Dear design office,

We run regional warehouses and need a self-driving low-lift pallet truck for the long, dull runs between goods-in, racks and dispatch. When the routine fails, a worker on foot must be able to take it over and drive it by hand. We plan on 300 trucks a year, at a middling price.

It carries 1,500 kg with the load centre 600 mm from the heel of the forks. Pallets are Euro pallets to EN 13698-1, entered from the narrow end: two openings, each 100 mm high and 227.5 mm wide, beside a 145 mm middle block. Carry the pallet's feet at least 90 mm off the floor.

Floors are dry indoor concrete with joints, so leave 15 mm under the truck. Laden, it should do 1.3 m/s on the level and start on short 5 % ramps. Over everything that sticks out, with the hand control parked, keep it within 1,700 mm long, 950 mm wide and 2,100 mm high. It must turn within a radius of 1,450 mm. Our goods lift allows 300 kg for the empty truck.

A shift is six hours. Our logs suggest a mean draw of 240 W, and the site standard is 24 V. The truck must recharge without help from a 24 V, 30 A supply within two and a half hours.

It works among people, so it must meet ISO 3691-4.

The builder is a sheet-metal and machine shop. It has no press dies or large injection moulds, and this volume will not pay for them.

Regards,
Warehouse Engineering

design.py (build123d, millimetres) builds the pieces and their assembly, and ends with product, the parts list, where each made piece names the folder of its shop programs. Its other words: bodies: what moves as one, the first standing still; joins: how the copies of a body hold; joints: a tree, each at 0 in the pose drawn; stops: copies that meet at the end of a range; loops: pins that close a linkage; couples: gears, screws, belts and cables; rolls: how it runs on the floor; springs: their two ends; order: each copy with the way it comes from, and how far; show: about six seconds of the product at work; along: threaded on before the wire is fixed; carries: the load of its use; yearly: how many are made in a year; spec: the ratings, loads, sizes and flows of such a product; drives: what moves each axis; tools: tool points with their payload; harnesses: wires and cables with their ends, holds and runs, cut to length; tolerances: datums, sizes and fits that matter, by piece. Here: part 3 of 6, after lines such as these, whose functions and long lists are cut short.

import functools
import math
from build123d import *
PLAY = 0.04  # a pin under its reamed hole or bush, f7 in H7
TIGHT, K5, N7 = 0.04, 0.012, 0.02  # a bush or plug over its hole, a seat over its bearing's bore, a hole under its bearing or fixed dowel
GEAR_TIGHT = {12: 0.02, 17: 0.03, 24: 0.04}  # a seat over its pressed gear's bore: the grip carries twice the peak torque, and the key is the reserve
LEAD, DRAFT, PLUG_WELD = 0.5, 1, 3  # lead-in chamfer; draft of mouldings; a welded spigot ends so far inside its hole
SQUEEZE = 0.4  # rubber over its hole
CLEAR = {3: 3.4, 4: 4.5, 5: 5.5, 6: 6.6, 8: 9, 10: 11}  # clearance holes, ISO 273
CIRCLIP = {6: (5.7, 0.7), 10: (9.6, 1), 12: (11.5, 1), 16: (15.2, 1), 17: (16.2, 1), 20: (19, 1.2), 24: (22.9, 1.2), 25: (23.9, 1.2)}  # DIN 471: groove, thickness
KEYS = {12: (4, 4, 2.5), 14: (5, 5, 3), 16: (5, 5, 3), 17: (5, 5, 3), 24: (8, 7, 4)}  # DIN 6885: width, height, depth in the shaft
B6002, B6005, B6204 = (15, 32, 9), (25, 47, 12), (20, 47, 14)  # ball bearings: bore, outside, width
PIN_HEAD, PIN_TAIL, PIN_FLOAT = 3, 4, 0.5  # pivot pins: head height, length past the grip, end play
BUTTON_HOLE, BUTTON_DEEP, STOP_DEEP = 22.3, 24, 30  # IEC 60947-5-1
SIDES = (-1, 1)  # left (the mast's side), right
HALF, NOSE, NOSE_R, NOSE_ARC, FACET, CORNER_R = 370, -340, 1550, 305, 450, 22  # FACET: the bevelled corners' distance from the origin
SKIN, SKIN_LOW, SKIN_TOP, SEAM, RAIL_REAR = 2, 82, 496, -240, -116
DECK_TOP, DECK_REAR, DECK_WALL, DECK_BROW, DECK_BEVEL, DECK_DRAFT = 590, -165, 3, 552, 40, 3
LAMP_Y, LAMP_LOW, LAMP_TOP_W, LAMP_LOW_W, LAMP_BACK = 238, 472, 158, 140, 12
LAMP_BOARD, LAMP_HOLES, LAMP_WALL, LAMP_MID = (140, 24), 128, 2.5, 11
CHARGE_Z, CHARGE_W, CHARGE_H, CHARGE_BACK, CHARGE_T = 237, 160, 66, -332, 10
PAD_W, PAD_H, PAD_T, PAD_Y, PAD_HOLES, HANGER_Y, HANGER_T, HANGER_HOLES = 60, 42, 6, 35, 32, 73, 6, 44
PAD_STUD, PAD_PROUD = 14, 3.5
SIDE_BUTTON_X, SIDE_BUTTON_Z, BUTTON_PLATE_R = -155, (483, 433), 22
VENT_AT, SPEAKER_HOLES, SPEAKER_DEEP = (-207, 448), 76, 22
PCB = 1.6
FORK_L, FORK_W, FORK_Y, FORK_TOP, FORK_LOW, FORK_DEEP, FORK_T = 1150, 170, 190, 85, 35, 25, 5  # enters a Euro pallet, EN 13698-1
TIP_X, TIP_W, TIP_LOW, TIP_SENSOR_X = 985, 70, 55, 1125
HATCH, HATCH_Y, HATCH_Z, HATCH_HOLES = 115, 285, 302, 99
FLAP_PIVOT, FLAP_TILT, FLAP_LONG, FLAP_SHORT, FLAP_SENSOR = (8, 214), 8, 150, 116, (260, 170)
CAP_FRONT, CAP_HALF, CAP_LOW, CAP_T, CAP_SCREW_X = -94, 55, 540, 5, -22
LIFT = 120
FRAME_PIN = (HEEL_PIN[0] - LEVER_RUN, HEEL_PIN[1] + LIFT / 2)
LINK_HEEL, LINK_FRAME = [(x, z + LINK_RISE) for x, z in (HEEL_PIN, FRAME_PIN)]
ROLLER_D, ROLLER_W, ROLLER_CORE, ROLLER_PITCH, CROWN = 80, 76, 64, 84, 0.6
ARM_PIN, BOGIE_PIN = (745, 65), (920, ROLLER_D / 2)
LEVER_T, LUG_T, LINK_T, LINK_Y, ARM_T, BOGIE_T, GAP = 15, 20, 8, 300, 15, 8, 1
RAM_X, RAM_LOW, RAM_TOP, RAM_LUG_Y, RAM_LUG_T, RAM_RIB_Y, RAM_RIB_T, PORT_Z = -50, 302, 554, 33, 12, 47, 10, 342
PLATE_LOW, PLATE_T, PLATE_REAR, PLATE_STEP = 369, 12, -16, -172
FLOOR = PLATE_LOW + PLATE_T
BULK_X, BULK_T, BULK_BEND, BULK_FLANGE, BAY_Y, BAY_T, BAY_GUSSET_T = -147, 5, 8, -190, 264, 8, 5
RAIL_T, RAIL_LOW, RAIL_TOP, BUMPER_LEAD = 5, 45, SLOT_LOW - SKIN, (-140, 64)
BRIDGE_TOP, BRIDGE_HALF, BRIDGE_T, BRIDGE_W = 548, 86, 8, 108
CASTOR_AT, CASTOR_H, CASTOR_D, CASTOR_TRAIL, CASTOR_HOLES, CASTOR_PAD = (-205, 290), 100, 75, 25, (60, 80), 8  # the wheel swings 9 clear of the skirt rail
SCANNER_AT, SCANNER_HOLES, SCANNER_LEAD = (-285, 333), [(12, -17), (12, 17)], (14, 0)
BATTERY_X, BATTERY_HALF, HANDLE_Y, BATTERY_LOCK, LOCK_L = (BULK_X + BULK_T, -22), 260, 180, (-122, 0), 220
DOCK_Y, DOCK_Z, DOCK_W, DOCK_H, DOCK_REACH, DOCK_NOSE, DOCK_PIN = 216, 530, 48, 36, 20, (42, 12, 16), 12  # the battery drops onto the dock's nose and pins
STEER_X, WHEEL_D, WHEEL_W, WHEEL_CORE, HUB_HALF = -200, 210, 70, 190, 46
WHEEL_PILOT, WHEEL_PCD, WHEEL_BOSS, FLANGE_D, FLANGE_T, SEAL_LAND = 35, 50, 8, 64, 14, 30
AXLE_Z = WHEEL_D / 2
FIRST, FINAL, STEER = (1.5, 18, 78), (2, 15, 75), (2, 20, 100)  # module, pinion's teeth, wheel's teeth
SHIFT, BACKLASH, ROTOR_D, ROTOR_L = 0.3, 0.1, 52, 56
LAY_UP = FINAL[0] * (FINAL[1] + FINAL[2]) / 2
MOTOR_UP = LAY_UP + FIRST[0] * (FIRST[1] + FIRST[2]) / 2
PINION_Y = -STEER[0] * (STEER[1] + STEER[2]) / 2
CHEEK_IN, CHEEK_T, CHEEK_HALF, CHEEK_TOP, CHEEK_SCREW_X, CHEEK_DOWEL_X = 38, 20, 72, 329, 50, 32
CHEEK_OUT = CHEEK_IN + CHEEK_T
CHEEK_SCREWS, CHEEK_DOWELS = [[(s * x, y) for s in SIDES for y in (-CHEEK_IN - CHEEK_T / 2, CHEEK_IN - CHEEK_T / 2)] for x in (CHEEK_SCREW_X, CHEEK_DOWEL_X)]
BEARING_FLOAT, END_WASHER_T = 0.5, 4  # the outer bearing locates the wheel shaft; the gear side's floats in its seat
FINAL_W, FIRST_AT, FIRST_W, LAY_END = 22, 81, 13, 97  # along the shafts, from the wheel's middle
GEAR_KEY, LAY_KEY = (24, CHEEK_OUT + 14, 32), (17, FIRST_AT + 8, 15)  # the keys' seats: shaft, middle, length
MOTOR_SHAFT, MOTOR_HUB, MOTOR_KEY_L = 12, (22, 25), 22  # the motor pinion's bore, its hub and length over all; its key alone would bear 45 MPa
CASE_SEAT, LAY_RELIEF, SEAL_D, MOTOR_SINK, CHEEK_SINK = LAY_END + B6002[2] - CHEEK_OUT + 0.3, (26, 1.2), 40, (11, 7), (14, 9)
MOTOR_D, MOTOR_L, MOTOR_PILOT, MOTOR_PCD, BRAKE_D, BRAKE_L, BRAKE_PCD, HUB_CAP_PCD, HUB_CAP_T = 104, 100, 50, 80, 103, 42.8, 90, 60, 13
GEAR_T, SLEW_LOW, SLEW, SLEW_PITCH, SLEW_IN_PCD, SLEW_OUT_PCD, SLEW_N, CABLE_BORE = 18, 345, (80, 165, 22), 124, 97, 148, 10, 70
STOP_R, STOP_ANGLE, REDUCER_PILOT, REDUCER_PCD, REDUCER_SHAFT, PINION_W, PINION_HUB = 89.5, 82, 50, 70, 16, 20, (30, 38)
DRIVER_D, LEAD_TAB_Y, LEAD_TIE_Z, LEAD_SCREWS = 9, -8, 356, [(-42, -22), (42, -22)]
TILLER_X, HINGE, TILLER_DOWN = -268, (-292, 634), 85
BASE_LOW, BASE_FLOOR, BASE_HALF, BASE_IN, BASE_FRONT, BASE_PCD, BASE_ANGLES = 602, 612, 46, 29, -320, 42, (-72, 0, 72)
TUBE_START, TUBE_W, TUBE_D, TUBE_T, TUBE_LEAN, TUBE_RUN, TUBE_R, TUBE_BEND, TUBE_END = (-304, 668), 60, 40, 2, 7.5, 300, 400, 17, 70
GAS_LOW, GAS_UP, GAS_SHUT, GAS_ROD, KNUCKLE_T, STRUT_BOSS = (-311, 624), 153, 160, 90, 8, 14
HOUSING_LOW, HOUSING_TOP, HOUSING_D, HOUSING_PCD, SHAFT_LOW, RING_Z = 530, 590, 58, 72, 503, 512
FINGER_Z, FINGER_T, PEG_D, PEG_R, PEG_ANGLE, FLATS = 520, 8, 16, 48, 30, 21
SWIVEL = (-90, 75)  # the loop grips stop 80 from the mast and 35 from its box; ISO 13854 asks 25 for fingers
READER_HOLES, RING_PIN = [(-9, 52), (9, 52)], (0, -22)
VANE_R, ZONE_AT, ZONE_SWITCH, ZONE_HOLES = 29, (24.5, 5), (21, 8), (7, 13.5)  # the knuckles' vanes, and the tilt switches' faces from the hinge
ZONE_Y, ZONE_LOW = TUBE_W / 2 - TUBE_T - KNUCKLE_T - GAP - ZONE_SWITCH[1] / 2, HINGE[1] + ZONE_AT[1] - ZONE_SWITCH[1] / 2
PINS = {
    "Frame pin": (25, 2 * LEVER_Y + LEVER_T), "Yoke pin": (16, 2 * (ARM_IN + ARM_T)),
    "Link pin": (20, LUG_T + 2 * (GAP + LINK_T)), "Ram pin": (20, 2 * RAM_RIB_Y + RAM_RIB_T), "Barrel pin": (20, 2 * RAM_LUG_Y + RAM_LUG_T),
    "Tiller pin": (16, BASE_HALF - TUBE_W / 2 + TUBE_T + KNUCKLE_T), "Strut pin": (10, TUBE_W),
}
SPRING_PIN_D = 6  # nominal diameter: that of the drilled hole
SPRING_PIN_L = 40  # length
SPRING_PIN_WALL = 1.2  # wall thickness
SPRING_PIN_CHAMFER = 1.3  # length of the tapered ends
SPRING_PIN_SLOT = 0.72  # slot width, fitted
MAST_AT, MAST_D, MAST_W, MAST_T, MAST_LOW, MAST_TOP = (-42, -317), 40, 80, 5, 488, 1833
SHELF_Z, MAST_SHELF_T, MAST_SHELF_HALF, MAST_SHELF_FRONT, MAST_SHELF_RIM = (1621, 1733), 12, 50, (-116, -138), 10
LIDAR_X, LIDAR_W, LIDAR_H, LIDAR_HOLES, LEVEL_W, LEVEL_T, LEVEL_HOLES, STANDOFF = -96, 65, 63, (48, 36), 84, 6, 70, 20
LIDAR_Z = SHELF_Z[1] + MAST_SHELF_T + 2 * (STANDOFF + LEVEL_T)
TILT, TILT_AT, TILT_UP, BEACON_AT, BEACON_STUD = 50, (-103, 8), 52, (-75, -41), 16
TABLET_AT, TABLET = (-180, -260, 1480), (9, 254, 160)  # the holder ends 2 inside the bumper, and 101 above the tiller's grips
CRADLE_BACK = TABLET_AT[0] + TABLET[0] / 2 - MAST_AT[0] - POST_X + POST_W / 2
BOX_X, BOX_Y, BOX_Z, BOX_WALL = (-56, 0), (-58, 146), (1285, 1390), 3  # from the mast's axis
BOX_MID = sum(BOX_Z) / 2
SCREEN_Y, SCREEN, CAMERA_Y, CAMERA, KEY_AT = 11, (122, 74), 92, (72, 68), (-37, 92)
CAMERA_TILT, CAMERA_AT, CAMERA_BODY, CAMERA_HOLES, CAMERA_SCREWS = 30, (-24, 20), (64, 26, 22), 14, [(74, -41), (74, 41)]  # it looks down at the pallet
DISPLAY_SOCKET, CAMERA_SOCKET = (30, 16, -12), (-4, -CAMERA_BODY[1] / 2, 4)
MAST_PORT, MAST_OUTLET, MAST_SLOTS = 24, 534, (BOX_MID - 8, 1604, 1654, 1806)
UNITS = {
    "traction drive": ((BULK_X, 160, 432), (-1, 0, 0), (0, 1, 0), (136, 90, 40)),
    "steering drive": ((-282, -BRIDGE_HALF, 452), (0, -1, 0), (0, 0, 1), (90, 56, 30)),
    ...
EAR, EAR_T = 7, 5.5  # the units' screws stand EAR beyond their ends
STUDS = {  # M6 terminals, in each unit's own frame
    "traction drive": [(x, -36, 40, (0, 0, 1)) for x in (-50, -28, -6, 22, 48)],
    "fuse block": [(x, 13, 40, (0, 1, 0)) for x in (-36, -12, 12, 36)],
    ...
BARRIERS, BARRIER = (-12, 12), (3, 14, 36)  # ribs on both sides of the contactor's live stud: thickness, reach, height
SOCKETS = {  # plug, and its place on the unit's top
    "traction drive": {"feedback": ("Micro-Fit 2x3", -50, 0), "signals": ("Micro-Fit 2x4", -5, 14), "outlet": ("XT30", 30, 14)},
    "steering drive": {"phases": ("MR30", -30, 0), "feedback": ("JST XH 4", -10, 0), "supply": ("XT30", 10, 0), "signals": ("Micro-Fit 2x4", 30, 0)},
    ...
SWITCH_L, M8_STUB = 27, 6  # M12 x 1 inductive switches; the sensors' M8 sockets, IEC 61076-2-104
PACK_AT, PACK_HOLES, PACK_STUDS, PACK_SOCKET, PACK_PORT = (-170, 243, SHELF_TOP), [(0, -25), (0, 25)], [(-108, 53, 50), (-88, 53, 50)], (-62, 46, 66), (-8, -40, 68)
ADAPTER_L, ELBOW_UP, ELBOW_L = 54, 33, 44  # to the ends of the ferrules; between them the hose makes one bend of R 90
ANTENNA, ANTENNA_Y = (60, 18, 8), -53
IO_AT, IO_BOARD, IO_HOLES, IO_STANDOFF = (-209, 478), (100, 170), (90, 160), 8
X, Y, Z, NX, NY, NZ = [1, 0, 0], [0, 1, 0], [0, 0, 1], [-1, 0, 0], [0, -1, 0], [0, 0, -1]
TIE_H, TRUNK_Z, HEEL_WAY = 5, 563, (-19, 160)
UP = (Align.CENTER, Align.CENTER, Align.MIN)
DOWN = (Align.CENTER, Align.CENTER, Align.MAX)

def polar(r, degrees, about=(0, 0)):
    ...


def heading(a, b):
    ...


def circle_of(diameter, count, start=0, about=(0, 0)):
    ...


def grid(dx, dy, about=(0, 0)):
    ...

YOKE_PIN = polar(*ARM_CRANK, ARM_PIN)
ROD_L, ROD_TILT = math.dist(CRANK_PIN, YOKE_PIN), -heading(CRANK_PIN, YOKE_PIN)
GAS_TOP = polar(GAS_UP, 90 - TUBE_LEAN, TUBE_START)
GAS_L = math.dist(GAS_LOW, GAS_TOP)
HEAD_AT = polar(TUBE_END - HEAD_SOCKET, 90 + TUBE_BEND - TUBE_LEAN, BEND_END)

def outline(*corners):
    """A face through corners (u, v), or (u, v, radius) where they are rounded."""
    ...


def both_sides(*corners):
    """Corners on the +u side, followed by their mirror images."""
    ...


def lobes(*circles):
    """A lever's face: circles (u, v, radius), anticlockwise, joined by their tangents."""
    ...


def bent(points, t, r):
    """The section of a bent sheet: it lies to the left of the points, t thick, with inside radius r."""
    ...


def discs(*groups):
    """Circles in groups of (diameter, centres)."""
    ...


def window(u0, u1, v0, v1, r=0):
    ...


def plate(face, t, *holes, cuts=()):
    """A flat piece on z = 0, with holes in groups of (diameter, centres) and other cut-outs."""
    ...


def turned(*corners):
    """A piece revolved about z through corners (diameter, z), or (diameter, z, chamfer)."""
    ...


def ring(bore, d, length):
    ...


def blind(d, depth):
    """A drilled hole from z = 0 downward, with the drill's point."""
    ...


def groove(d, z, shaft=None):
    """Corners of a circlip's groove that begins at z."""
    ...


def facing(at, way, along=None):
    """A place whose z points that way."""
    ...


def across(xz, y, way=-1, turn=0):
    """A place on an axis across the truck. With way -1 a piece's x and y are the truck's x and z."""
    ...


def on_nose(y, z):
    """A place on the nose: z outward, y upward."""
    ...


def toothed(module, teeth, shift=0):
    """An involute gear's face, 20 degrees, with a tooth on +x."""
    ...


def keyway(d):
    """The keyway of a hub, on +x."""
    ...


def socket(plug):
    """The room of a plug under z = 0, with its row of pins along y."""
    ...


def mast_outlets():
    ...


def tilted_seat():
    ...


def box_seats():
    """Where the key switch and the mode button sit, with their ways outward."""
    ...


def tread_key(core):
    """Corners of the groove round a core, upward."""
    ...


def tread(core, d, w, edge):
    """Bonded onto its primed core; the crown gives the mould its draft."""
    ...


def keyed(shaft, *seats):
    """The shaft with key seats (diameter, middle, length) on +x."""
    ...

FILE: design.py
def wheel_shaft_seats():
    """Diameter, from, to: the outer bearing slides on and is clamped; the gear side's bearing and the gear are pressed on."""
    return (25, -CHEEK_OUT + 0.5, -HUB_HALF), (25 + K5, HUB_HALF, CHEEK_OUT), (GEAR_KEY[0] + GEAR_TIGHT[GEAR_KEY[0]], CHEEK_OUT, CHEEK_OUT + FINAL_W + 4.5)


def wheel_shaft_blank(stock=0):
    (outer, start, _), (inner, *_), (gear, _, end) = [(d + stock, *span) for d, *span in wheel_shaft_seats()]
    pilot, back, lead = WHEEL_PILOT - PLAY, WHEEL_BOSS + FLANGE_T, 1 + stock / 2
    return turned((0, start), (outer, start, lead), (outer, -HUB_HALF), (31, -HUB_HALF), (31, -WHEEL_BOSS - 4), (pilot, -WHEEL_BOSS), (pilot, WHEEL_BOSS), (FLANGE_D, WHEEL_BOSS, LEAD),
                  (FLANGE_D, back, LEAD), (SEAL_LAND + 8, back), (SEAL_LAND, back + 8), (SEAL_LAND, HUB_HALF, LEAD), (inner, HUB_HALF), (inner, CHEEK_OUT), (gear, CHEEK_OUT),
                  *groove(GEAR_KEY[0], CHEEK_OUT + FINAL_W + 0.2, gear), (gear, end, lead), (0, end))


def make_wheel_shaft():
    with BuildPart() as shaft:
        add(keyed(wheel_shaft_blank(), GEAR_KEY))
        extrude(Pos(0, 0, WHEEL_BOSS) * discs((8, circle_of(WHEEL_PCD, 6))), FLANGE_T, mode=Mode.SUBTRACT)
        add(facing((0, 0, wheel_shaft_seats()[0][1]), NZ) * blind(8, 18), mode=Mode.SUBTRACT)
    return shaft.part


def hub_section(bore, outside, half, boss, *edge):
    """One side of boss, web and rim; the hollow beside the web stays as cast."""
    draft = 2 * (half - 6) * math.tan(math.radians(3))
    return [(bore, boss, *edge), (FLANGE_D + 2 - 2 * (boss - WHEEL_BOSS), boss), (FLANGE_D + 6, 6), (WHEEL_CORE - 24, 6, 3), (WHEEL_CORE - 24 + draft, half), (outside, half, *edge)]


def both_ends(side, *middle):
    """Corners above z = 0, those in the middle, and the mirror images of the first."""
    return [*side, *middle, *[(c[0], -c[1], *c[2:]) for c in side[::-1]]]


def make_wheel_hub():
    with BuildPart() as hub:
        add(turned(*both_ends(hub_section(WHEEL_PILOT, WHEEL_CORE, WHEEL_W / 2, WHEEL_BOSS, LEAD), *tread_key(WHEEL_CORE)[::-1])))
        extrude(discs((CLEAR[8], circle_of(WHEEL_PCD, 6))), WHEEL_BOSS, both=True, mode=Mode.SUBTRACT)
    return hub.part


def make_drive_tyre():
    return tread(WHEEL_CORE, WHEEL_D, WHEEL_W, 4)


def spur_gear(module, teeth, shift, bore, width, hub=None):
    """A keyed gear on z = 0; a hub is (diameter, length over all)."""
    length = hub[1] if hub else width
    with BuildPart(mode=Mode.PRIVATE) as gear:
        extrude(toothed(module, teeth, shift), width, (0, 0, 1))
        if hub:
            Cylinder(hub[0] / 2, length, align=UP)
        add(turned((0, 0), (bore + 2 * LEAD, 0), (bore, LEAD), (bore, length - LEAD), (bore + 2 * LEAD, length), (0, length)), mode=Mode.SUBTRACT)
        extrude(keyway(bore), length, mode=Mode.SUBTRACT)
    return gear.part


def make_final_gear():
    return spur_gear(FINAL[0], FINAL[2], -SHIFT, GEAR_KEY[0], FINAL_W - 2)


def make_first_gear():
    return spur_gear(FIRST[0], FIRST[2], 0, 17, FIRST_W)


def make_motor_pinion():
    return spur_gear(FIRST[0], FIRST[1], 0, MOTOR_SHAFT, FIRST_W, MOTOR_HUB)


def make_steering_pinion():
    return spur_gear(STEER[0], STEER[1], 0, REDUCER_SHAFT, PINION_W, PINION_HUB)


def layshaft_blank(pinion_d, stock=0):
    start, end, teeth = CHEEK_OUT - B6002[2], LAY_END + B6002[2], CHEEK_OUT + 1.5
    journal, seat = 15 + K5 + stock, 17 + GEAR_TIGHT[17] + stock
    return turned((0, start), (journal, start, LEAD), (journal, CHEEK_OUT), (20, CHEEK_OUT), (20, teeth), (pinion_d, teeth), (pinion_d, FIRST_AT), (seat, FIRST_AT),
                  *groove(17, FIRST_AT + FIRST_W + 0.1, seat), (seat, LAY_END), (journal, LAY_END), (journal, end, LEAD), (0, end))


def make_layshaft():
    with BuildPart() as shaft:
        add(keyed(layshaft_blank(24), LAY_KEY))
        extrude(Pos(0, 0, CHEEK_OUT + 1.5) * toothed(FINAL[0], FINAL[1], SHIFT), FIRST_AT - CHEEK_OUT - 1.5, (0, 0, 1))
    return shaft.part


def steering_gear_blank(more=0):
    seat, tip, clear = SLEW_LOW - CHEEK_TOP, STEER[0] * (STEER[2] + 2) + more, SLEW_PITCH + 10
    return turned((tip, 0), (CABLE_BORE, 0, 1), (CABLE_BORE, seat - 1, 1), (clear, seat - 1), (clear, seat), (SLEW[1], seat), (SLEW[1], GEAR_T, LEAD), (tip, GEAR_T))


def make_steering_gear():
    seat = SLEW_LOW - CHEEK_TOP
    with BuildPart() as gear:
        extrude(toothed(STEER[0], STEER[2]), GEAR_T, (0, 0, 1))
        add(steering_gear_blank(2), mode=Mode.INTERSECT)
        extrude(discs((5, circle_of(SLEW_OUT_PCD, SLEW_N, 18)), (6, CHEEK_DOWELS), (4, LEAD_SCREWS), (8 - N7, [(-STOP_R, 0)])), GEAR_T, mode=Mode.SUBTRACT)
        with Locations(*[(*p, seat) for p in CHEEK_SCREWS]):
            CounterBoreHole(CLEAR[8] / 2, CHEEK_SINK[0] / 2, CHEEK_SINK[1])
    return gear.part


def make_lead_bracket():
    """Under the steering gear. Its tab stands in the bore, and the motor's leads are tied to it."""
    top, (x, y) = LEAD_TIE_Z - CHEEK_TOP + 8, LEAD_SCREWS[1]
    with BuildPart() as bracket:
        extrude(Plane.YZ * bent([(y - 10, -SKIN), (LEAD_TAB_Y, -SKIN), (LEAD_TAB_Y, top)], SKIN, SKIN), 6, both=True)
        add(Pos(0, 0, -SKIN) * plate(window(-x - 7, x + 7, y - 10, y + 7, 3), SKIN, (CLEAR[4], LEAD_SCREWS)))
    return bracket.part


def slewing_shim_blank():
    """Its spigots guide the inner race into the main plate; the ten screws' friction, 7 kN, carries the traction."""
    t, flange = PLATE_LOW - SLEW_LOW - SLEW[2], SLEW_PITCH - 10
    return turned((CABLE_BORE, -6, 1), (SLEW[0] - PLAY, -6, 1), (SLEW[0] - PLAY, 0), (flange, 0), (flange, t), (SLEW[0] - 0.5, t), (SLEW[0] - 0.5, t + 6, 1.5), (CABLE_BORE, t + 6, 1))


def make_slewing_shim():
    with BuildPart() as shim:
        add(slewing_shim_blank())
        extrude(discs((CLEAR[5], circle_of(SLEW_IN_PCD, SLEW_N, 18))), PLATE_T, mode=Mode.SUBTRACT)
    return shim.part


def make_support_ring():
    """It bears on a bearing's inner ring only."""
    return plate(discs((31, [(0, 0)])), 2, (25.3, [(0, 0)]))


def make_end_washer():
    return plate(discs((31, [(0, 0)])), END_WASHER_T, (CLEAR[8], [(0, 0)]))


# Tiller bearing


def make_tiller_housing():
    seat, wide, high, flange = B6005[1] - N7, B6005[2], HOUSING_TOP - HOUSING_LOW, BRIDGE_TOP - HOUSING_LOW
    with BuildPart() as housing:
        add(turned((seat, 0, LEAD), (HOUSING_D, 0, LEAD), (HOUSING_D, flange), (84, flange), (84, flange + 6, LEAD), (HOUSING_D, flange + 6), (HOUSING_D, high, LEAD),
                   (seat, high, LEAD), (seat, high - wide), (41, high - wide), (41, wide), (seat, wide)))
        extrude(discs((CLEAR[5], circle_of(HOUSING_PCD, 4, 45))), high, mode=Mode.SUBTRACT)
    return housing.part


def make_tiller_shaft():
    """From its flange's top downward; the lock nut's M20 x 1 is at the lower end."""
    low, nut, step, seat = [z - BASE_LOW for z in (SHAFT_LOW, RING_Z, FINGER_Z + 0.5, HOUSING_TOP)]
    with BuildPart() as shaft:
        add(turned((14, low, LEAD), (20, low, 1), (20, nut + 1), (18.4, nut + 1), (18.4, nut + 4), (20, nut + 4), (20, step), (25, step, LEAD), (25, seat), (31, seat), (31, seat + 2.5),
                   (HOUSING_D, seat + 2.5), (HOUSING_D, 0, LEAD), (20 - PLAY, 0), (20 - PLAY, 4, LEAD), (14, 4, LEAD)))
        extrude(discs((6, [polar(BASE_PCD / 2, a) for a in BASE_ANGLES])), seat, mode=Mode.SUBTRACT)
        with Locations((0, 0, step)):
            with PolarLocations(FLATS / 2 + 3, 4):
                Box(6, 25, FINGER_T + 0.5, align=UP, mode=Mode.SUBTRACT)
    return shaft.part


def make_tiller_spacer():
    return turned((25.1, 0), (30, 0, LEAD), (30, HOUSING_TOP - HOUSING_LOW - 2 * B6005[2], LEAD), (25.1, HOUSING_TOP - HOUSING_LOW - 2 * B6005[2]))


def make_stop_finger():
    """On the shaft's square. Its flanks meet the pegs at each end of the swivel."""
    reach, flat = 90 + PEG_ANGLE - math.degrees(math.asin(PEG_D / 2 / PEG_R)), FLATS / 2 + 0.1
    sector = outline((0, 0), *[polar(2 * PEG_R, s * reach - swivel - 90) for s, swivel in zip(SIDES, SWIVEL)]) & discs((2 * PEG_R + 10, [(0, 0)]))
    return plate(sector + discs((56, [(0, 0)])), FINGER_T, (4 - N7, [RING_PIN]), cuts=[discs((25.2, [(0, 0)])) & window(-flat, flat, -flat, flat)])


def make_stop_peg():
    return plate(discs((PEG_D, [(0, 0)])), BRIDGE_TOP - BRIDGE_T - FINGER_Z)


def make_drag_ring():
    return plate(discs((HOUSING_D, [(0, 0)])), 3, (49, [(0, 0)]))


# Standard parts


def socketed(body, d, top):
    with BuildPart(mode=Mode.PRIVATE) as screw:
        add(body)
        with BuildSketch(Plane.XY.offset(top)):
            RegularPolygon(0.3 * d, 6, major_radius=False)
        extrude(amount=-0.4 * d, mode=Mode.SUBTRACT)
    return screw.part


@functools.cache
def cap_screw(d, length):
    head = {3: 5.5, 4: 7, 5: 8.5, 6: 10, 8: 13}[d]
    return socketed(turned((0, -length), (d, -length, 0.1 * d), (d, 0), (head, 0), (head, d, 0.1 * d), (0, d)), 1.3 * d, d)


@functools.cache
def button_screw(d, length):
    head, high = {3: 5.7, 4: 7.6, 5: 9.5, 8: 14}[d], 0.55 * d
    return socketed(turned((0, -length), (d, -length, 0.1 * d), (d, 0), (head, 0), (head, 0.15 * high), (0.85 * head, 0.55 * high), (0.5 * head, high), (0, high)), d, high)


def sunk_screw(d, length):
    return socketed(turned((0, -length), (d, -length, 0.1 * d), (d, -0.62 * d), (2.24 * d, 0), (0, 0)), d, 0)


def set_screw(d, length):
    return socketed(turned((0, -length), (d, -length, 0.1 * d), (d, 0), (0, 0)), 0.8 * d, 0)


def tapping_screw():
    return socketed(turned((0, -9.5), (0.6, -9.5), (2.9, -7.2), (2.9, 0), (5.5, 0), (5.5, 2.4, 1), (0, 2.4)), 3, 2.4)


def dowel(d, length):
    return turned((0, 0), (d, 0, 0.1 * d), (d, length, 0.1 * d), (0, length))


def make_spring_pin_pin():
    with BuildPart() as pin:
        with Locations((0, 0, -SPRING_PIN_L / 2)):
            Cylinder(SPRING_PIN_D / 2, SPRING_PIN_L)
            chamfer(pin.edges().filter_by(GeomType.CIRCLE), SPRING_PIN_CHAMFER, 0.5 * SPRING_PIN_WALL)
            Cylinder(SPRING_PIN_D / 2 - SPRING_PIN_WALL, SPRING_PIN_L, mode=Mode.SUBTRACT)
        with Locations((0, -SPRING_PIN_D / 2, -SPRING_PIN_L / 2)):
            Box(SPRING_PIN_SLOT, SPRING_PIN_D, SPRING_PIN_L, mode=Mode.SUBTRACT)
    return pin.part


def wrapped_bush(bore, d, length):
    return turned((bore, 0), (d + TIGHT, 0, 0.3), (d + TIGHT, length, 0.3), (bore, length))


def inner_ring(d, outside, wide):
    return ring(d, d + 0.32 * (outside - d), wide)


def outer_ring(d, outside, wide):
    bore = d + 0.32 * (outside - d) + 0.1
    return turned((bore, 0), (outside, 0, 0.3), (outside, wide, 0.3), (bore, wide))


@functools.cache
def circlip(d):
    root, t = CIRCLIP[d]
    with BuildPart() as clip:
        with BuildSketch():
            add(discs((root + 0.16 * d + 1, [(0, -0.4)]), (4, [(s * 2.8, root / 2 + 1.2) for s in SIDES])))
            add(discs((root, [(0, 0)]), (1.7, [(s * 2.8, root / 2 + 1.4) for s in SIDES])), mode=Mode.SUBTRACT)
            add(window(-1, 1, 0, d), mode=Mode.SUBTRACT)
        extrude(amount=t)
    return clip.part


def parallel_key(d, z, length):
    """In its seat on the shaft."""
    w, h, sunk = KEYS[d]
    with BuildPart(mode=Mode.PRIVATE) as key:
        with BuildSketch(Plane.YZ.offset(d / 2 - sunk)):
            with Locations((0, z)):
                SlotOverall(length, w, rotation=90)
        extrude(amount=h)
    return key.part


def square_key(d, z, seat, length):
    """Form B bears over its whole length; it begins where its seat's round end stops."""
    w, h, sunk = KEYS[d]
    with BuildPart(mode=Mode.PRIVATE) as key:
        with Locations((d / 2 - sunk + h / 2, 0, z - (seat - w) / 2)):
            Box(h, w, length, align=UP)
    return key.part


def hexagon(flats, high, bore=0):
    with BuildPart(mode=Mode.PRIVATE) as nut:
        with BuildSketch():
            RegularPolygon(flats / 2, 6, major_radius=False)
            if bore:
                Circle(bore / 2, mode=Mode.SUBTRACT)
        extrude(amount=high)
    return nut.part


def lock_nut():
    return plate(discs((32, [(0, 0)])), 6, (20, [(0, 0)]), cuts=[Rot(0, 0, a) * window(14, 17, -2, 2) for a in range(0, 360, 90)])


def tie_mount():
    """The bundle runs along x, and the tie passes under the bridge."""
    with BuildPart() as mount:
        Box(20, 20, 1.5, align=UP)
        Box(12, 6, TIE_H, align=UP)
        with Locations((0, 0, 1.5)):
            Box(6, 6, 2, align=UP, mode=Mode.SUBTRACT)
    return mount.part


def cable_bush(d, length):
    """Its flange lies on z = 0, and the hole d squeezes its shank."""
    return turned((d - 4, -length, LEAD), (d + SQUEEZE, -length, LEAD), (d + SQUEEZE, 0), (d + 4, 0), (d + 4, 1.5, LEAD), (d - 4, 1.5, 1))


def standoff(d, flats, high, stud):
    with BuildPart() as post:
        add(hexagon(flats, high))
        Cylinder(d / 2, stud, align=DOWN)
        with Locations((0, 0, high)):
            Cylinder(d / 2, min(2.2 * d, high - 2), align=DOWN, mode=Mode.SUBTRACT)
    return post.part


# Bought units


def block(length, width, height, r=3):
    return plate(window(-length / 2, length / 2, -width / 2, width / 2, r), height)


def make_traction_motor():
    """From its flange; the body lies toward -z."""
    with BuildPart() as motor:
        add(turned((14.2, 3), (MOTOR_PILOT - PLAY, 3, LEAD), (MOTOR_PILOT - PLAY, 0), (MOTOR_D, 0, 1), (MOTOR_D, -16), (MOTOR_D - 4, -16), (MOTOR_D - 4, 22 - MOTOR_L),
                   (MOTOR_D, 22 - MOTOR_L), (MOTOR_D, -MOTOR_L, 1), (14.2, -MOTOR_L)))
        extrude(Pos(0, 0, -18) * discs((ROTOR_D + 1, [(0, 0)])), -ROTOR_L - 4, mode=Mode.SUBTRACT)
        extrude(Plane.XZ.offset(3 - MOTOR_D / 2) * window(-20, 20, -CHEEK_IN - 18, -CHEEK_IN + 18, 4), -5, mode=Mode.SUBTRACT)  # where the leads come out
        extrude(discs((6, circle_of(MOTOR_PCD, 4))), -14, mode=Mode.SUBTRACT)
        extrude(Pos(0, 0, -MOTOR_L) * discs((5, circle_of(BRAKE_PCD, 3, 270))), 10, mode=Mode.SUBTRACT)
    return motor.part


def make_traction_rotor():
    d, end, length = MOTOR_SHAFT + GEAR_TIGHT[MOTOR_SHAFT], FIRST_AT + FIRST_W - CHEEK_IN, MOTOR_HUB[1]
    with BuildPart() as rotor:
        add(turned((0, -MOTOR_L - 24), (14, -MOTOR_L - 24, LEAD), (14, end - length), (d, end - length), *groove(MOTOR_SHAFT, end, d), (d, end + 2.5, LEAD), (0, end + 2.5)))
        extrude(Pos(0, 0, -20) * discs((ROTOR_D, [(0, 0)])), -ROTOR_L)
        add(parallel_key(MOTOR_SHAFT, end - length / 2, MOTOR_KEY_L))
        add(parallel_key(14, -MOTOR_L - 11, 16))
    return rotor.part


def brake_socket():
    return facing((0, -BRAKE_D / 2 - 5, 32), Z, Y)


def make_brake_body():
    with BuildPart() as body:
        add(turned((31, 7), (BRAKE_D - 1, 7), (BRAKE_D - 1, 13), (BRAKE_D, 13), (BRAKE_D, BRAKE_L, 1), (31, BRAKE_L)))
        extrude(discs((9, circle_of(BRAKE_PCD, 3, 90))), 8)
        extrude(Pos(0, 0, 22) * window(-6, 6, -BRAKE_D / 2 - 9, 2 - BRAKE_D / 2, 2), 10)
        add(brake_socket() * socket("JST PH 2"), mode=Mode.SUBTRACT)
        extrude(discs((5.3, circle_of(BRAKE_PCD, 3, 90))), BRAKE_L, mode=Mode.SUBTRACT)
        extrude(Pos(0, 0, BRAKE_L) * discs((CLEAR[5], circle_of(70, 2))), -30, mode=Mode.SUBTRACT)  # two M5 screws put in here release it for towing
    return body.part


def make_brake_disc():
    with BuildPart() as disc:
        add(turned((14, 0.1), (78, 0.1), (78, 6.9), (30, 6.9), (30, 20), (14, 20)))
        extrude(keyway(14), 20, mode=Mode.SUBTRACT)
    return disc.part


def make_slewing_outer():
    _, outside, wide = SLEW
    with BuildPart() as race:
        add(turned((SLEW_PITCH + 0.5, 0), (outside, 0, 1), (outside, wide, 1), (SLEW_PITCH + 0.5, wide), (SLEW_PITCH + 0.5, wide / 2 + 6), (SLEW_PITCH + 12.5, wide / 2), (SLEW_PITCH + 0.5, wide / 2 - 6)))
        with Locations(*[(*p, wide) for p in circle_of(SLEW_OUT_PCD, SLEW_N, 18)]):
            CounterBoreHole(2.75, 4.75, 5.4)
    return race.part


def make_slewing_inner():
    bore, _, wide = SLEW
    with BuildPart() as race:
        add(turned((bore, 0, 1), (SLEW_PITCH - 0.5, 0), (SLEW_PITCH - 0.5, wide / 2 - 6.4), (SLEW_PITCH + 12.3, wide / 2), (SLEW_PITCH - 0.5, wide / 2 + 6.4), (SLEW_PITCH - 0.5, wide), (bore, wide, 1)))
        extrude(discs((5, circle_of(SLEW_IN_PCD, SLEW_N, 18))), wide, mode=Mode.SUBTRACT)
    return race.part


def make_steering_motor():
    with BuildPart() as motor:
        add(block(62, 62, 8, 4))
        add(turned((0, -3), (REDUCER_PILOT - PLAY, -3, LEAD), (REDUCER_PILOT - PLAY, 1), (60, 1), (60, 72, 2), (56, 72), (56, 76), (59, 76), (59, 142), (54, 142), (54, 166, 3), (0, 166)))
        extrude(discs((CLEAR[5], circle_of(REDUCER_PCD, 4, 45))), 8, mode=Mode.SUBTRACT)
        Cylinder(10.1, 60, mode=Mode.SUBTRACT)
    return motor.part


def make_steering_shaft():
    low, d, length = CHEEK_TOP - 1 - FLOOR, REDUCER_SHAFT, PINION_HUB[1]
    with BuildPart() as shaft:
        add(turned((0, low - 3.5), (d, low - 3.5, LEAD), *groove(d, low - 1.1), (d, low + length), (20, low + length), (20, 29.8), (0, 29.8)))
        add(parallel_key(d, low + length / 2, 36))
    return shaft.part


def make_cylinder_barrel():
    with BuildPart() as barrel:
        add(turned((0, 12), (50, 12, 6), (50, 222, 2), (25.1, 222), (25.1, 196), (40, 196), (40, 50), (0, 50)))
        Cylinder(20, 52, rotation=(90, 0, 0))
        Cylinder(10, 52, rotation=(90, 0, 0), mode=Mode.SUBTRACT)
        extrude(Plane.XZ * discs((18, [(0, PORT_Z - RAM_LOW)])), -26)  # G1/4 port
        extrude(Plane.XZ.offset(-26) * discs((13.2, [(0, PORT_Z - RAM_LOW)])), 13, mode=Mode.SUBTRACT)
    return barrel.part


def make_cylinder_ram():
    top = RAM_TOP - RAM_LOW
    with BuildPart() as ram:
        add(turned((0, 50), (39.9, 50), (39.9, 196 - LIFT), (25, 196 - LIFT), (25, top), (0, top)))
        with Locations((0, 0, top)):
            Cylinder(17, 2 * RAM_RIB_Y - RAM_RIB_T - 2, rotation=(90, 0, 0))
            Cylinder(10, 2 * RAM_RIB_Y, rotation=(90, 0, 0), mode=Mode.SUBTRACT)
    return ram.part

def make_power_pack():
    """On the foot of its valve block; the motor lies toward -x, the tank toward +x."""
    with BuildPart() as pack:
        extrude(Plane.YZ.offset(18) * window(-39, 39, 5, 83, 16), 66)
        fillet(pack.edges().group_by(Axis.X)[-1], 8)
        add(block(36, 80, 88))
        with Locations(facing((-17, 0, 44), NX)):
            add(turned((0, 0), (78, 0), (78, 99, 4), (0, 99)))
        extrude(Pos(0, 0, 32) * window(-115, -52, 25, PACK_STUDS[0][1], 2), PACK_SOCKET[2] - 32)  # start relay
        with Locations((0, 18, 88), (62, 16, 70)):
            Cylinder(12, 22, align=UP)  # lowering valve's coil, filler
        with Locations(*[facing(at, Y) for at in PACK_STUDS]):
            Cylinder(3, 8, align=UP)
        add(Pos(*PACK_SOCKET) * socket("Micro-Fit 2x2"), mode=Mode.SUBTRACT)
        extrude(Plane.XZ.offset(40) * discs((13.2, [PACK_PORT[::2]])), -13, mode=Mode.SUBTRACT)  # G1/4 port
        extrude(discs((8, PACK_HOLES)), 14, mode=Mode.SUBTRACT)
    return pack.part


def hose_nipple(length):
    return turned((0, -11), (13.2, -11, 1), (13.2, 0), (14, 0), (14, length, 1), (0, length)) + hexagon(17, 8)


def make_hose_adapter():
    """With the hose's swivel nut and ferrule."""
    with BuildPart() as adapter:
        add(hose_nipple(ADAPTER_L))
        add(Pos(0, 0, 16) * hexagon(17, 13))
        Cylinder(2.5, 3 * ADAPTER_L, mode=Mode.SUBTRACT)
    return adapter.part


def make_hose_elbow():
    """A banjo; its ferrule lies along x."""
    with BuildPart() as elbow:
        add(hose_nipple(ELBOW_UP))
        add(Pos(0, 0, ELBOW_UP + 8) * hexagon(17, 6))
        with Locations((0, 0, ELBOW_UP)):
            Cylinder(11, 16)
        extrude(Plane.YZ * discs((14, [(0, ELBOW_UP)])), ELBOW_L)
        extrude(Plane.YZ * discs((4.8, [(0, ELBOW_UP)])), ELBOW_L, mode=Mode.SUBTRACT)
        with Locations((0, 0, ELBOW_UP + 4)):
            Cylinder(2.5, 2 * ELBOW_UP, align=DOWN, mode=Mode.SUBTRACT)
    return elbow.part


def make_castor_plate():
    with BuildPart() as top:
        add(Pos(0, 0, -4) * plate(window(-42.5, 42.5, -50, 50, 6), 4, (8.5, grid(*CASTOR_HOLES))))
        add(turned((0, -4), (52, -4), (52, -10), (12, -10), (12, -20.1), (18, -20.1), (18, -22), (0, -22)))
    return top.part


def make_castor_fork():
    axle = (CASTOR_TRAIL, CASTOR_D / 2 - CASTOR_H)
    with BuildPart() as fork:
        extrude(Plane.XZ * outline((-22, -16), (22, -16), (axle[0] + 14, axle[1] - 12, 10), (axle[0] - 10, axle[1] - 12, 10)), 22, both=True)
        extrude(Plane.YZ * window(-18, 18, -90, -20), 60, both=True, mode=Mode.SUBTRACT)
        add(turned((0, -10), (54, -10), (54, -16), (0, -16)))
        Cylinder(6.1, 60, mode=Mode.SUBTRACT)
        extrude(Plane.XZ * discs((12, [axle])), 26, both=True)
    return fork.part


def make_castor_wheel():
    return turned((12.2, -17.8), (24, -17.8), (24, -16), (CASTOR_D, -16, 3), (CASTOR_D, 16, 3), (24, 16), (24, 17.8), (12.2, 17.8))


def battery_face():
    return window(*BATTERY_X, -BATTERY_HALF, BATTERY_HALF, 5) - window(CAP_FRONT - 6, 30, -CAP_HALF - 7, CAP_HALF + 7, 32)


def handle_wells():
    return [window(BATTERY_X[0] + 10, BATTERY_X[1] - 10, s * HANDLE_Y - 34, s * HANDLE_Y + 34, 6) for s in SIDES]


def make_battery():
    high = DECK_TOP - FLOOR - 4
    with BuildPart() as battery:
        extrude(battery_face(), high)
        for well in handle_wells():
            extrude(Pos(0, 0, high) * well, -20, mode=Mode.SUBTRACT)
        extrude(discs((CLEAR[8], [BATTERY_LOCK])), high, mode=Mode.SUBTRACT)
        with Locations((BATTERY_X[0] + DOCK_REACH / 2, DOCK_Y)):  # the dock rides up this channel into the socket
            Box(DOCK_REACH + 2, DOCK_W + 2, DOCK_Z + DOCK_H / 2 - DOCK_NOSE[2] + 1 - FLOOR, align=UP, mode=Mode.SUBTRACT)
            Box(DOCK_NOSE[1] + 0.6, DOCK_NOSE[0] + 0.6, DOCK_Z + DOCK_H / 2 + 1 - FLOOR, align=UP, mode=Mode.SUBTRACT)
            with Locations(*[pole[::-1] for pole in dock_poles()]):
                Cylinder(3, DOCK_Z + DOCK_H / 2 + DOCK_PIN + 1 - FLOOR, align=UP, mode=Mode.SUBTRACT)
    return battery.part


def make_battery_lid():
    return plate(battery_face(), 4, (CLEAR[8], [BATTERY_LOCK]), cuts=handle_wells())


def make_battery_handle():
    half = (BATTERY_X[1] - BATTERY_X[0]) / 2 - 16
    with BuildPart() as handle:
        with BuildLine() as path:
            FilletPolyline((-half, -22, 16), (-half, 18, 16), (half, 18, 16), (half, -22, 16), radius=12)
        with BuildSketch(Plane(path.wire() @ 0, z_dir=path.wire() % 0)):
            Circle(4.5)
        sweep(path=path.wire())
        with Locations(*[(s * half, -22) for s in SIDES]):
            Box(11, 16, 23, align=UP)
    return handle.part


def make_battery_lock():
    with BuildPart() as lock:
        add(turned((0, -LOCK_L), (8, -LOCK_L, 1), (8, 0), (24, 0), (24, 12, 1.5), (0, 12)))
        extrude(discs((5, circle_of(26, 8))), 12, mode=Mode.SUBTRACT)
    return lock.part


def electrical_unit(name, fins=False, studs=True):
    """A case on a foot with two screw ears, with its terminals and sockets."""
    length, width, height = UNITS[name][3]
    with BuildPart(mode=Mode.PRIVATE) as unit:
        add(plate(window(-length / 2 - 2 * EAR + 1, length / 2 + 2 * EAR - 1, -7, 7, 4), EAR_T, (CLEAR[4], [(s * (length / 2 + EAR), 0) for s in SIDES])))
        add(block(length, width, height))
        for *at, way in STUDS.get(name, ()) if studs else ():
            with Locations(facing(at, way)):
                Cylinder(3, 8, align=UP)
        for plug, x, y in SOCKETS.get(name, {}).values():
            add(Pos(x, y, height) * socket(plug), mode=Mode.SUBTRACT)
        if fins:
            with Locations(*[(0, s * width / 2, z) for s in SIDES for z in range(8, height - 4, 6)]):
                Box(length, 6, 3, mode=Mode.SUBTRACT)
    return unit.part


def make_main_contactor():
    """Its barriers part the lugs, and keep them from turning onto each other."""
    (_, y, z, _), (thick, reach, high) = STUDS["main contactor"][0], BARRIER
    with BuildPart() as contactor:
        add(electrical_unit("main contactor"))
        for x in BARRIERS:
            extrude(Pos(x, y, z - reach) * window(-thick / 2, thick / 2, -reach, thick, 1), high)
    return contactor.part


def make_dock_contact():
    """From its stud, through the dock's arm, to the pin that the battery's socket grips."""
    (_, y, z, _), back = STUDS["battery dock"][0], -BULK_T - DOCK_REACH / 2
    with BuildPart() as contact:
        with BuildLine(Plane.YZ) as path:
            FilletPolyline((y + 8, z), (8, z), (8, back), (-DOCK_H / 2 - DOCK_PIN, back), radius=6)
        with BuildSketch(Plane(path.wire() @ 0, z_dir=path.wire() % 0)):
            Circle(3)
        sweep(path=path.wire())
        chamfer(contact.edges().group_by(Axis.Y)[0], 1.5)
    return contact.part


def dock_poles():
    return [(x, 0) for x, *_ in STUDS["battery dock"]]


def make_battery_dock():
    """Its arm reaches through the bulkhead, and carries the guide nose upward (-y)."""
    wide, thick, high = DOCK_NOSE
    contact = make_dock_contact()
    with BuildPart() as dock:
        with Locations((0, -DOCK_H / 2, -BULK_T - DOCK_REACH / 2)):
            Box(wide, high, thick, align=(Align.CENTER, Align.MIN, Align.CENTER))
        chamfer(dock.edges().group_by(Axis.Y)[0], 2)
        extrude(window(-DOCK_W / 2, DOCK_W / 2, high - DOCK_H / 2, DOCK_H / 2, 2), -BULK_T - DOCK_REACH)
        add(electrical_unit("battery dock", studs=False))
        with Locations(*dock_poles()):
            add(contact, mode=Mode.SUBTRACT)
    return dock.part


def make_scanner():
    """Hanging from its base; it looks toward -x."""
    with BuildPart() as scanner:
        add(Pos(0, 0, -42) * block(50, 50, 42, 7))
        add(turned((0, -42), (47, -42), (38, -82, 3), (0, -82)))
        extrude(discs((8, [SCANNER_LEAD])), M8_STUB)
        extrude(discs((4, SCANNER_HOLES)), -8, mode=Mode.SUBTRACT)
    return scanner.part


def make_lidar():
    with BuildPart() as lidar:
        add(block(LIDAR_W, LIDAR_W, 38, 8))
        chamfer(lidar.edges().group_by(Axis.Z)[-1], 5)
        with Locations((0, 0, 18)):
            with PolarLocations(LIDAR_W / 2, 2, 90):
                with GridLocations(0, 7, 1, 6):
                    Box(5, 3, 24, mode=Mode.SUBTRACT)
        extrude(discs((3, grid(*LIDAR_HOLES))), 8, mode=Mode.SUBTRACT)
    return lidar.part


def make_lidar_dome():
    with BuildPart() as dome:
        add(turned((0, 38), (44, 38), (44, LIDAR_H), (0, LIDAR_H)))
        fillet(dome.edges().group_by(Axis.Z)[-1], 20)
    return dome.part


def make_beacon():
    with BuildPart() as beacon:
        add(turned((0, 34), (30, 34), (30, 76), (0, 76)))
        fillet(beacon.edges().group_by(Axis.Z)[-1], 6)
    return beacon.part


def make_beacon_foot():
    return turned((0, -BEACON_STUD), (8, -BEACON_STUD), (8, 0), (18, 0), (18, 22), (30, 28), (30, 34), (0, 34))


def make_tablet():
    with BuildPart() as tablet:
        add(block(TABLET[1], TABLET[2], TABLET[0], 9))
        add(Pos(0, 0, TABLET[0] - 1) * block(TABLET[1] - 11.6, TABLET[2] - 11.6, 1, 5), mode=Mode.SUBTRACT)
    return tablet.part


def make_tablet_screen():
    return block(TABLET[1] - 14, TABLET[2] - 14, 1, 4)


def make_tablet_cradle():
    """The tablet lies on z = 0, between two pairs of sprung claws, and stands on a ledge."""
    half, post, back = (TABLET[1] - TIGHT) / 2, TABLET_AT[1] - MAST_AT[1], CRADLE_BACK
    with BuildPart() as cradle:
        extrude(window(-half - 6, half + 6, -52, 52, 5), -7)
        extrude(window(-20, 20, -TABLET[2] / 2 - 4, 0), -7)
        extrude(window(-20, 20, -TABLET[2] / 2 - 4, -TABLET[2] / 2), TABLET[0])
        with Locations((post, 0)):
            add(turned((0, -6), (60, -6), (32, -18), (32, back), (0, back)))
        for s in SIDES:
            claw = outline((s * half, 0), (s * (half + 6), 0), (s * (half + 6), TABLET[0] + 3, 2), (s * (half - 4), TABLET[0] + 3), (s * (half - 4), TABLET[0]), (s * half, TABLET[0]))
            for y in (-32, 32):
                extrude(Plane.XZ.offset(y) * claw, 14, both=True)
        extrude(Pos(post, 0, back) * discs((5, [(0, s * 9) for s in SIDES])), 12, mode=Mode.SUBTRACT)
    return cradle.part


def panel_module(size, deep, wall, holes):
    """A display that looks through a wall's window; its flange lies behind the wall, whose front is z = 0."""
    with BuildPart(mode=Mode.PRIVATE) as module:
        add(Pos(0, 0, -deep) * block(*size, deep + 1, 4))
        add(Pos(0, 0, -wall - 6) * plate(window(-12, 12, -holes - 5, holes + 5, 3), 6, (4, [(0, s * holes) for s in SIDES])))
    return module.part


def make_display():
    with BuildPart() as display:
        add(panel_module(SCREEN, 12, SKIN, 43))
        add(make_display_screen(), mode=Mode.SUBTRACT)
        add(facing(DISPLAY_SOCKET, NZ) * socket("JST XH 4"), mode=Mode.SUBTRACT)
        with Locations((-39, 0, 1)):
            with GridLocations(16, 16, 2, 3):
                Box(12, 10, 1, align=UP)
    return display.part


def make_display_screen():
    return plate(window(-17, 55, -27, 27, 2), 1)


def make_camera():
    """About its middle, looking along z."""
    wide, high, deep = CAMERA_BODY
    with BuildPart() as camera:
        add(Pos(0, 0, -deep / 2) * block(wide, high, deep))
        extrude(Pos(0, 0, deep / 2) * discs((14, [(0, 0)]), (7, [(-13, 0), (13, 0)])), -1, mode=Mode.SUBTRACT)
        add(facing(CAMERA_SOCKET, NY, Z) * socket("JST PH 8"), mode=Mode.SUBTRACT)
        extrude(Plane.YZ.offset(-wide / 2) * discs((3, circle_of(CAMERA_HOLES, 2))), 7, mode=Mode.SUBTRACT)
    return camera.part


def make_tip_sensor():
    with BuildPart() as sensor:
        add(plate(window(-14, 14, -18, 18, 3), 16, (CLEAR[4], [(0, s * 12) for s in SIDES])))
        extrude(Plane.YZ.offset(14) * discs((8, [(s * 6, 8) for s in SIDES])), 1)
        extrude(Plane.YZ.offset(-14) * discs((8, [(0, 8)])), -M8_STUB)
    return sensor.part


def make_inductive_switch():
    """Its face is at z = 0."""
    return turned((0, 0), (12, 0, LEAD), (12, -SWITCH_L, LEAD), (8, -SWITCH_L), (8, -SWITCH_L - M8_STUB), (0, -SWITCH_L - M8_STUB))


def make_tilt_switch():
    """About the middle of its coil; it looks along +y."""
    length, side = ZONE_SWITCH
    with BuildPart() as switch:
        extrude(window(-side / 2, length - side / 2, -side / 2, side / 2, 1), side / 2, both=True)
        extrude(discs((3.2, [(x, 0) for x in ZONE_HOLES])), side, both=True, mode=Mode.SUBTRACT)
        extrude(Plane.XZ.offset(-side / 2) * discs((6, [(0, 0)])), 0.1, mode=Mode.SUBTRACT)
    return switch.part


def make_stop_button():
    with BuildPart() as button:
        add(turned((0, -STOP_DEEP), (22, -STOP_DEEP), (22, 0), (29.5, 0), (29.5, 7), (20, 7), (20, 13), (40, 13), (40, 27), (0, 27)))
        fillet(button.edges().group_by(Axis.Z)[-1], 9)
        add(facing((0, 0, -STOP_DEEP), NZ) * socket("JST XH 4"), mode=Mode.SUBTRACT)
    return button.part


def push_button(head, high, plug="JST XH 2"):
    with BuildPart(mode=Mode.PRIVATE) as button:
        add(turned((0, -BUTTON_DEEP), (22, -BUTTON_DEEP), (22, 0), (head, 0), (head, high - 3, 1), (head - 7, high - 3), (head - 7, high, 1.5), (0, high)))
        add(facing((0, 0, -BUTTON_DEEP), NZ) * socket(plug), mode=Mode.SUBTRACT)
    return button.part


def make_key_switch():
    with BuildPart() as switch:
        add(push_button(28, 10, "JST XH 6"))
        extrude(Plane.XZ * outline(*both_sides((4, 9), (4, 18), (12, 22, 3), (12, 40, 6))), 1.5, both=True)
    return switch.part


def make_speaker():
    with BuildPart() as speaker:
        add(plate(lobes((0, -SPEAKER_HOLES / 2, 6), (0, SPEAKER_HOLES / 2, 6)), 6, (4, [(0, s * SPEAKER_HOLES / 2) for s in SIDES])))
        add(turned((0, 0), (58, 0), (58, 8), (32, 14), (32, SPEAKER_DEEP), (0, SPEAKER_DEEP)))
        add(Pos(0, 0, SPEAKER_DEEP) * socket("JST XH 3"), mode=Mode.SUBTRACT)
        add(turned((0, 0), (50, 0), (16, 6), (0, 6)), mode=Mode.SUBTRACT)
    return speaker.part


def make_tiller_reader():
    with BuildPart() as reader:
        extrude(window(-15, 15, 32.5, 58, 2), RING_Z - BRIDGE_TOP + BRIDGE_T)
        extrude(discs((4, READER_HOLES)), -9, mode=Mode.SUBTRACT)
    return reader.part


def make_encoder_ring():
    return plate(discs((64, [(0, 0)])), FINGER_Z - RING_Z, (20, [(0, 0)]), (4, [RING_PIN]))


def strut_eye(z, d, pin):
    return Plane.XZ * (discs((d, [(0, z)])) - discs((pin + 0.1, [(0, z)])))


def make_strut_rod():
    with BuildPart() as rod:
        add(turned((0, 6), (9.9, 6), (9.9, GAS_ROD), (0, GAS_ROD)))
        extrude(strut_eye(0, 16, 8), 5, both=True)
    return rod.part


def make_strut_tube():
    floor = GAS_ROD + GAS_L - GAS_SHUT
    with BuildPart() as tube:
        add(turned((10, 72), (22, 72, 2), (22, GAS_L - 12, 2), (9, GAS_L - 12), (9, GAS_L - 7), (0, GAS_L - 7), (0, floor), (10, floor)))
        extrude(strut_eye(GAS_L, 18, 10), 5, both=True)
    return tube.part


def make_io_board():
    w, h = IO_BOARD
    return plate(window(-w / 2, w / 2, -h / 2, h / 2), PCB, (3.2, io_holes()))


def io_holes(about=(0, 0)):
    return grid(*IO_HOLES, about) + [(about[0] + s * IO_HOLES[0] / 2, about[1]) for s in SIDES]


# Places


def each(*values):
    """Each side with each value, the left side first."""
    return [(s, v) for s in SIDES for v in values]


def lying(side, z, t, xy=(0, 0)):
    """A flat piece drawn for the right side, turned over for the left."""
    return Pos(xy[0], side * xy[1], z + t * (side < 0)) * Rot(180 * (side < 0), 0, 0)


def pinned(name, xz, y, head):
    """A pivot pin with its grip's middle at y and its head on that side."""
    return across(xz, y + head * PINS[name][1] / 2, -head)


def clips(*names):
    return [place * Pos(0, 0, PINS[name][1] + PIN_FLOAT) for name in names for place in PIN_PLACES[name]]


def spots(place, points, z=0, flip=False):
    return [place * Pos(*p, z) * Rot(180 * flip, 0, 0) for p in points]


def leaning(xz, degrees):
    return Pos(xz[0], 0, xz[1]) * Rot(0, degrees, 0)


def on_rods(back, way):
    """Places on the rods, so far from the yoke pins, with z toward the fork tips (1) or the heel (-1)."""
    return [Pos(0, s * FORK_Y) * leaning(polar(-back, -ROD_TILT, YOKE_PIN), ROD_TILT + 90 * way) for s in SIDES]


PIN_PLACES = {
    "Frame pin": [pinned("Frame pin", FRAME_PIN, s * FORK_Y, s) for s in SIDES],
    "Yoke pin": [pinned("Yoke pin", YOKE_PIN, s * FORK_Y, s) for s in SIDES],
    "Link pin": [pinned("Link pin", xz, s * LINK_Y, s * head) for xz, head in ((LINK_HEEL, -1), (LINK_FRAME, 1)) for s in SIDES],
    "Ram pin": [pinned("Ram pin", (RAM_X, RAM_TOP), 0, 1)],
    "Barrel pin": [pinned("Barrel pin", (RAM_X, RAM_LOW), 0, 1)],
    "Tiller pin": [across(HINGE, s * BASE_HALF, -s) for s in SIDES],
    "Strut pin": [pinned("Strut pin", GAS_TOP, 0, -1)],
}
ROLLERS = [((BOGIE_PIN[0] + k * ROLLER_PITCH / 2, BOGIE_PIN[1]), s * FORK_Y) for s, k in each(*SIDES)]
ROLLER_BEARINGS = [across(xz, y + e * ROLLER_W / 2, -e) for xz, y in ROLLERS for e in SIDES]
AXLE, LAY, MOTOR = [(STEER_X, AXLE_Z + up) for up in (0, LAY_UP, MOTOR_UP)]
ROTOR_TURN = 90 + 180 / FIRST[1]
ON_AXLE, ON_LAY, ON_ROTOR = across(AXLE, 0, -1, 90), across(LAY, 0, -1, 90), across(MOTOR, 0, -1, ROTOR_TURN)
GEAR_SIDE, CAP_SIDE, ON_BRAKE = across(AXLE, -CHEEK_OUT), across(AXLE, CHEEK_OUT, 1, 180), across(MOTOR, MOTOR_L - CHEEK_IN, 1)
WHEEL_BEARINGS = [across(AXLE, s * HUB_HALF, s) for s in SIDES]
LAY_BEARINGS = [ON_LAY * Pos(0, 0, z) for z in (CHEEK_OUT - B6002[2], LAY_END)]
STEERING, ON_PINION = Pos(STEER_X, 0), Pos(STEER_X, PINION_Y) * Rot(0, 0, 180 / STEER[1])
TILLER, MAST = Pos(TILLER_X, 0), Pos(*MAST_AT)
TILLER_BEARINGS = [TILLER * Pos(0, 0, z) for z in (HOUSING_LOW, HOUSING_TOP - B6005[2])]
TILT_SWITCHES = [facing((HINGE[0] + ZONE_AT[0], s * ZONE_Y, HINGE[1] + ZONE_AT[1]), (0, 0, s)) for s in SIDES]
HEAD, STRUT = leaning(HEAD_AT, TUBE_LEAN - TUBE_BEND), leaning(GAS_LOW, 90 - heading(GAS_LOW, GAS_TOP))
CASTORS = [Pos(CASTOR_AT[0], s * CASTOR_AT[1]) for s in SIDES]
FLAPS = [Pos(0, s * HATCH_Y) * leaning(FLAP_PIVOT, -FLAP_TILT) for s in SIDES]
HATCHES = [facing((0, s * HATCH_Y, HATCH_Z), (1, 0, 0)) for s in SIDES]
LAMPS = [on_nose(s * LAMP_Y, LAMP_LOW) for s in SIDES]
LAMP_BOARDS = [lamp * Pos(0, LAMP_MID, -LAMP_BACK - PCB) for lamp in LAMPS]
CHARGER = facing((CHARGE_BACK, 0, CHARGE_Z), (-1, 0, 0))
PAD_STUDS = spots(CHARGER, [(s * PAD_Y, 0) for s in SIDES], -PAD_PROUD, True)
BRACKET = MAST * Pos(*TILT_AT, SHELF_Z[0] + MAST_SHELF_T)
LIDARS = [MAST * Pos(LIDAR_X, 0, LIDAR_Z), BRACKET * tilted_seat()]
BEACON = MAST * Pos(*BEACON_AT, SHELF_Z[0] + MAST_SHELF_T)
ON_TABLET = facing((TABLET_AT[0] + TABLET[0] / 2, *TABLET_AT[1:]), (-1, 0, 0), (0, -1, 0))
BOX = MAST * Pos(0, 0, BOX_MID)
BOX_FACE = BOX * facing((BOX_X[0] - SKIN, 0, 0), (1, 0, 0))
ON_DISPLAY, BOX_BACK = BOX * facing((BOX_X[0] - SKIN, SCREEN_Y, 0), NX), BOX * facing((BOX_X[1], 0, 0), X)
ON_CAMERA = BOX * Pos(0, CAMERA_Y) * leaning(CAMERA_AT, CAMERA_TILT) * facing((0, 0, 0), X)
ON_KEY, ON_MODE = [BOX * facing(at, (math.tan(math.radians(DRAFT)), *way[1:]), along) for (at, way), along in zip(box_seats(), (Y, Z))]
ON_LEAD = on_nose(*BUMPER_LEAD) * facing((0, 0, -SKIN), NZ)
MAST_GROMMETS = [*[(0, 0, z) for z in MAST_SLOTS[1:]], *[(4, y, MAST_OUTLET) for y, _ in mast_outlets()], (BOX_WALL, 0, MAST_SLOTS[0])]
ON_ANTENNA = Pos(TILLER_X, ANTENNA_Y, BRIDGE_TOP)
ON_SPEAKER = across(VENT_AT, HALF - SKIN)
ON_IO = facing((BULK_X - IO_STANDOFF, *IO_AT), (-1, 0, 0), (0, -1, 0))
SIDE_BUTTONS = [across((SIDE_BUTTON_X, z), s * HALF + SKIN * (s > 0), s) for s, z in each(*SIDE_BUTTON_Z)]
TIP_SENSORS = [Pos(TIP_SENSOR_X, s * FORK_Y, FORK_TOP - FORK_T - 16) for s in SIDES]
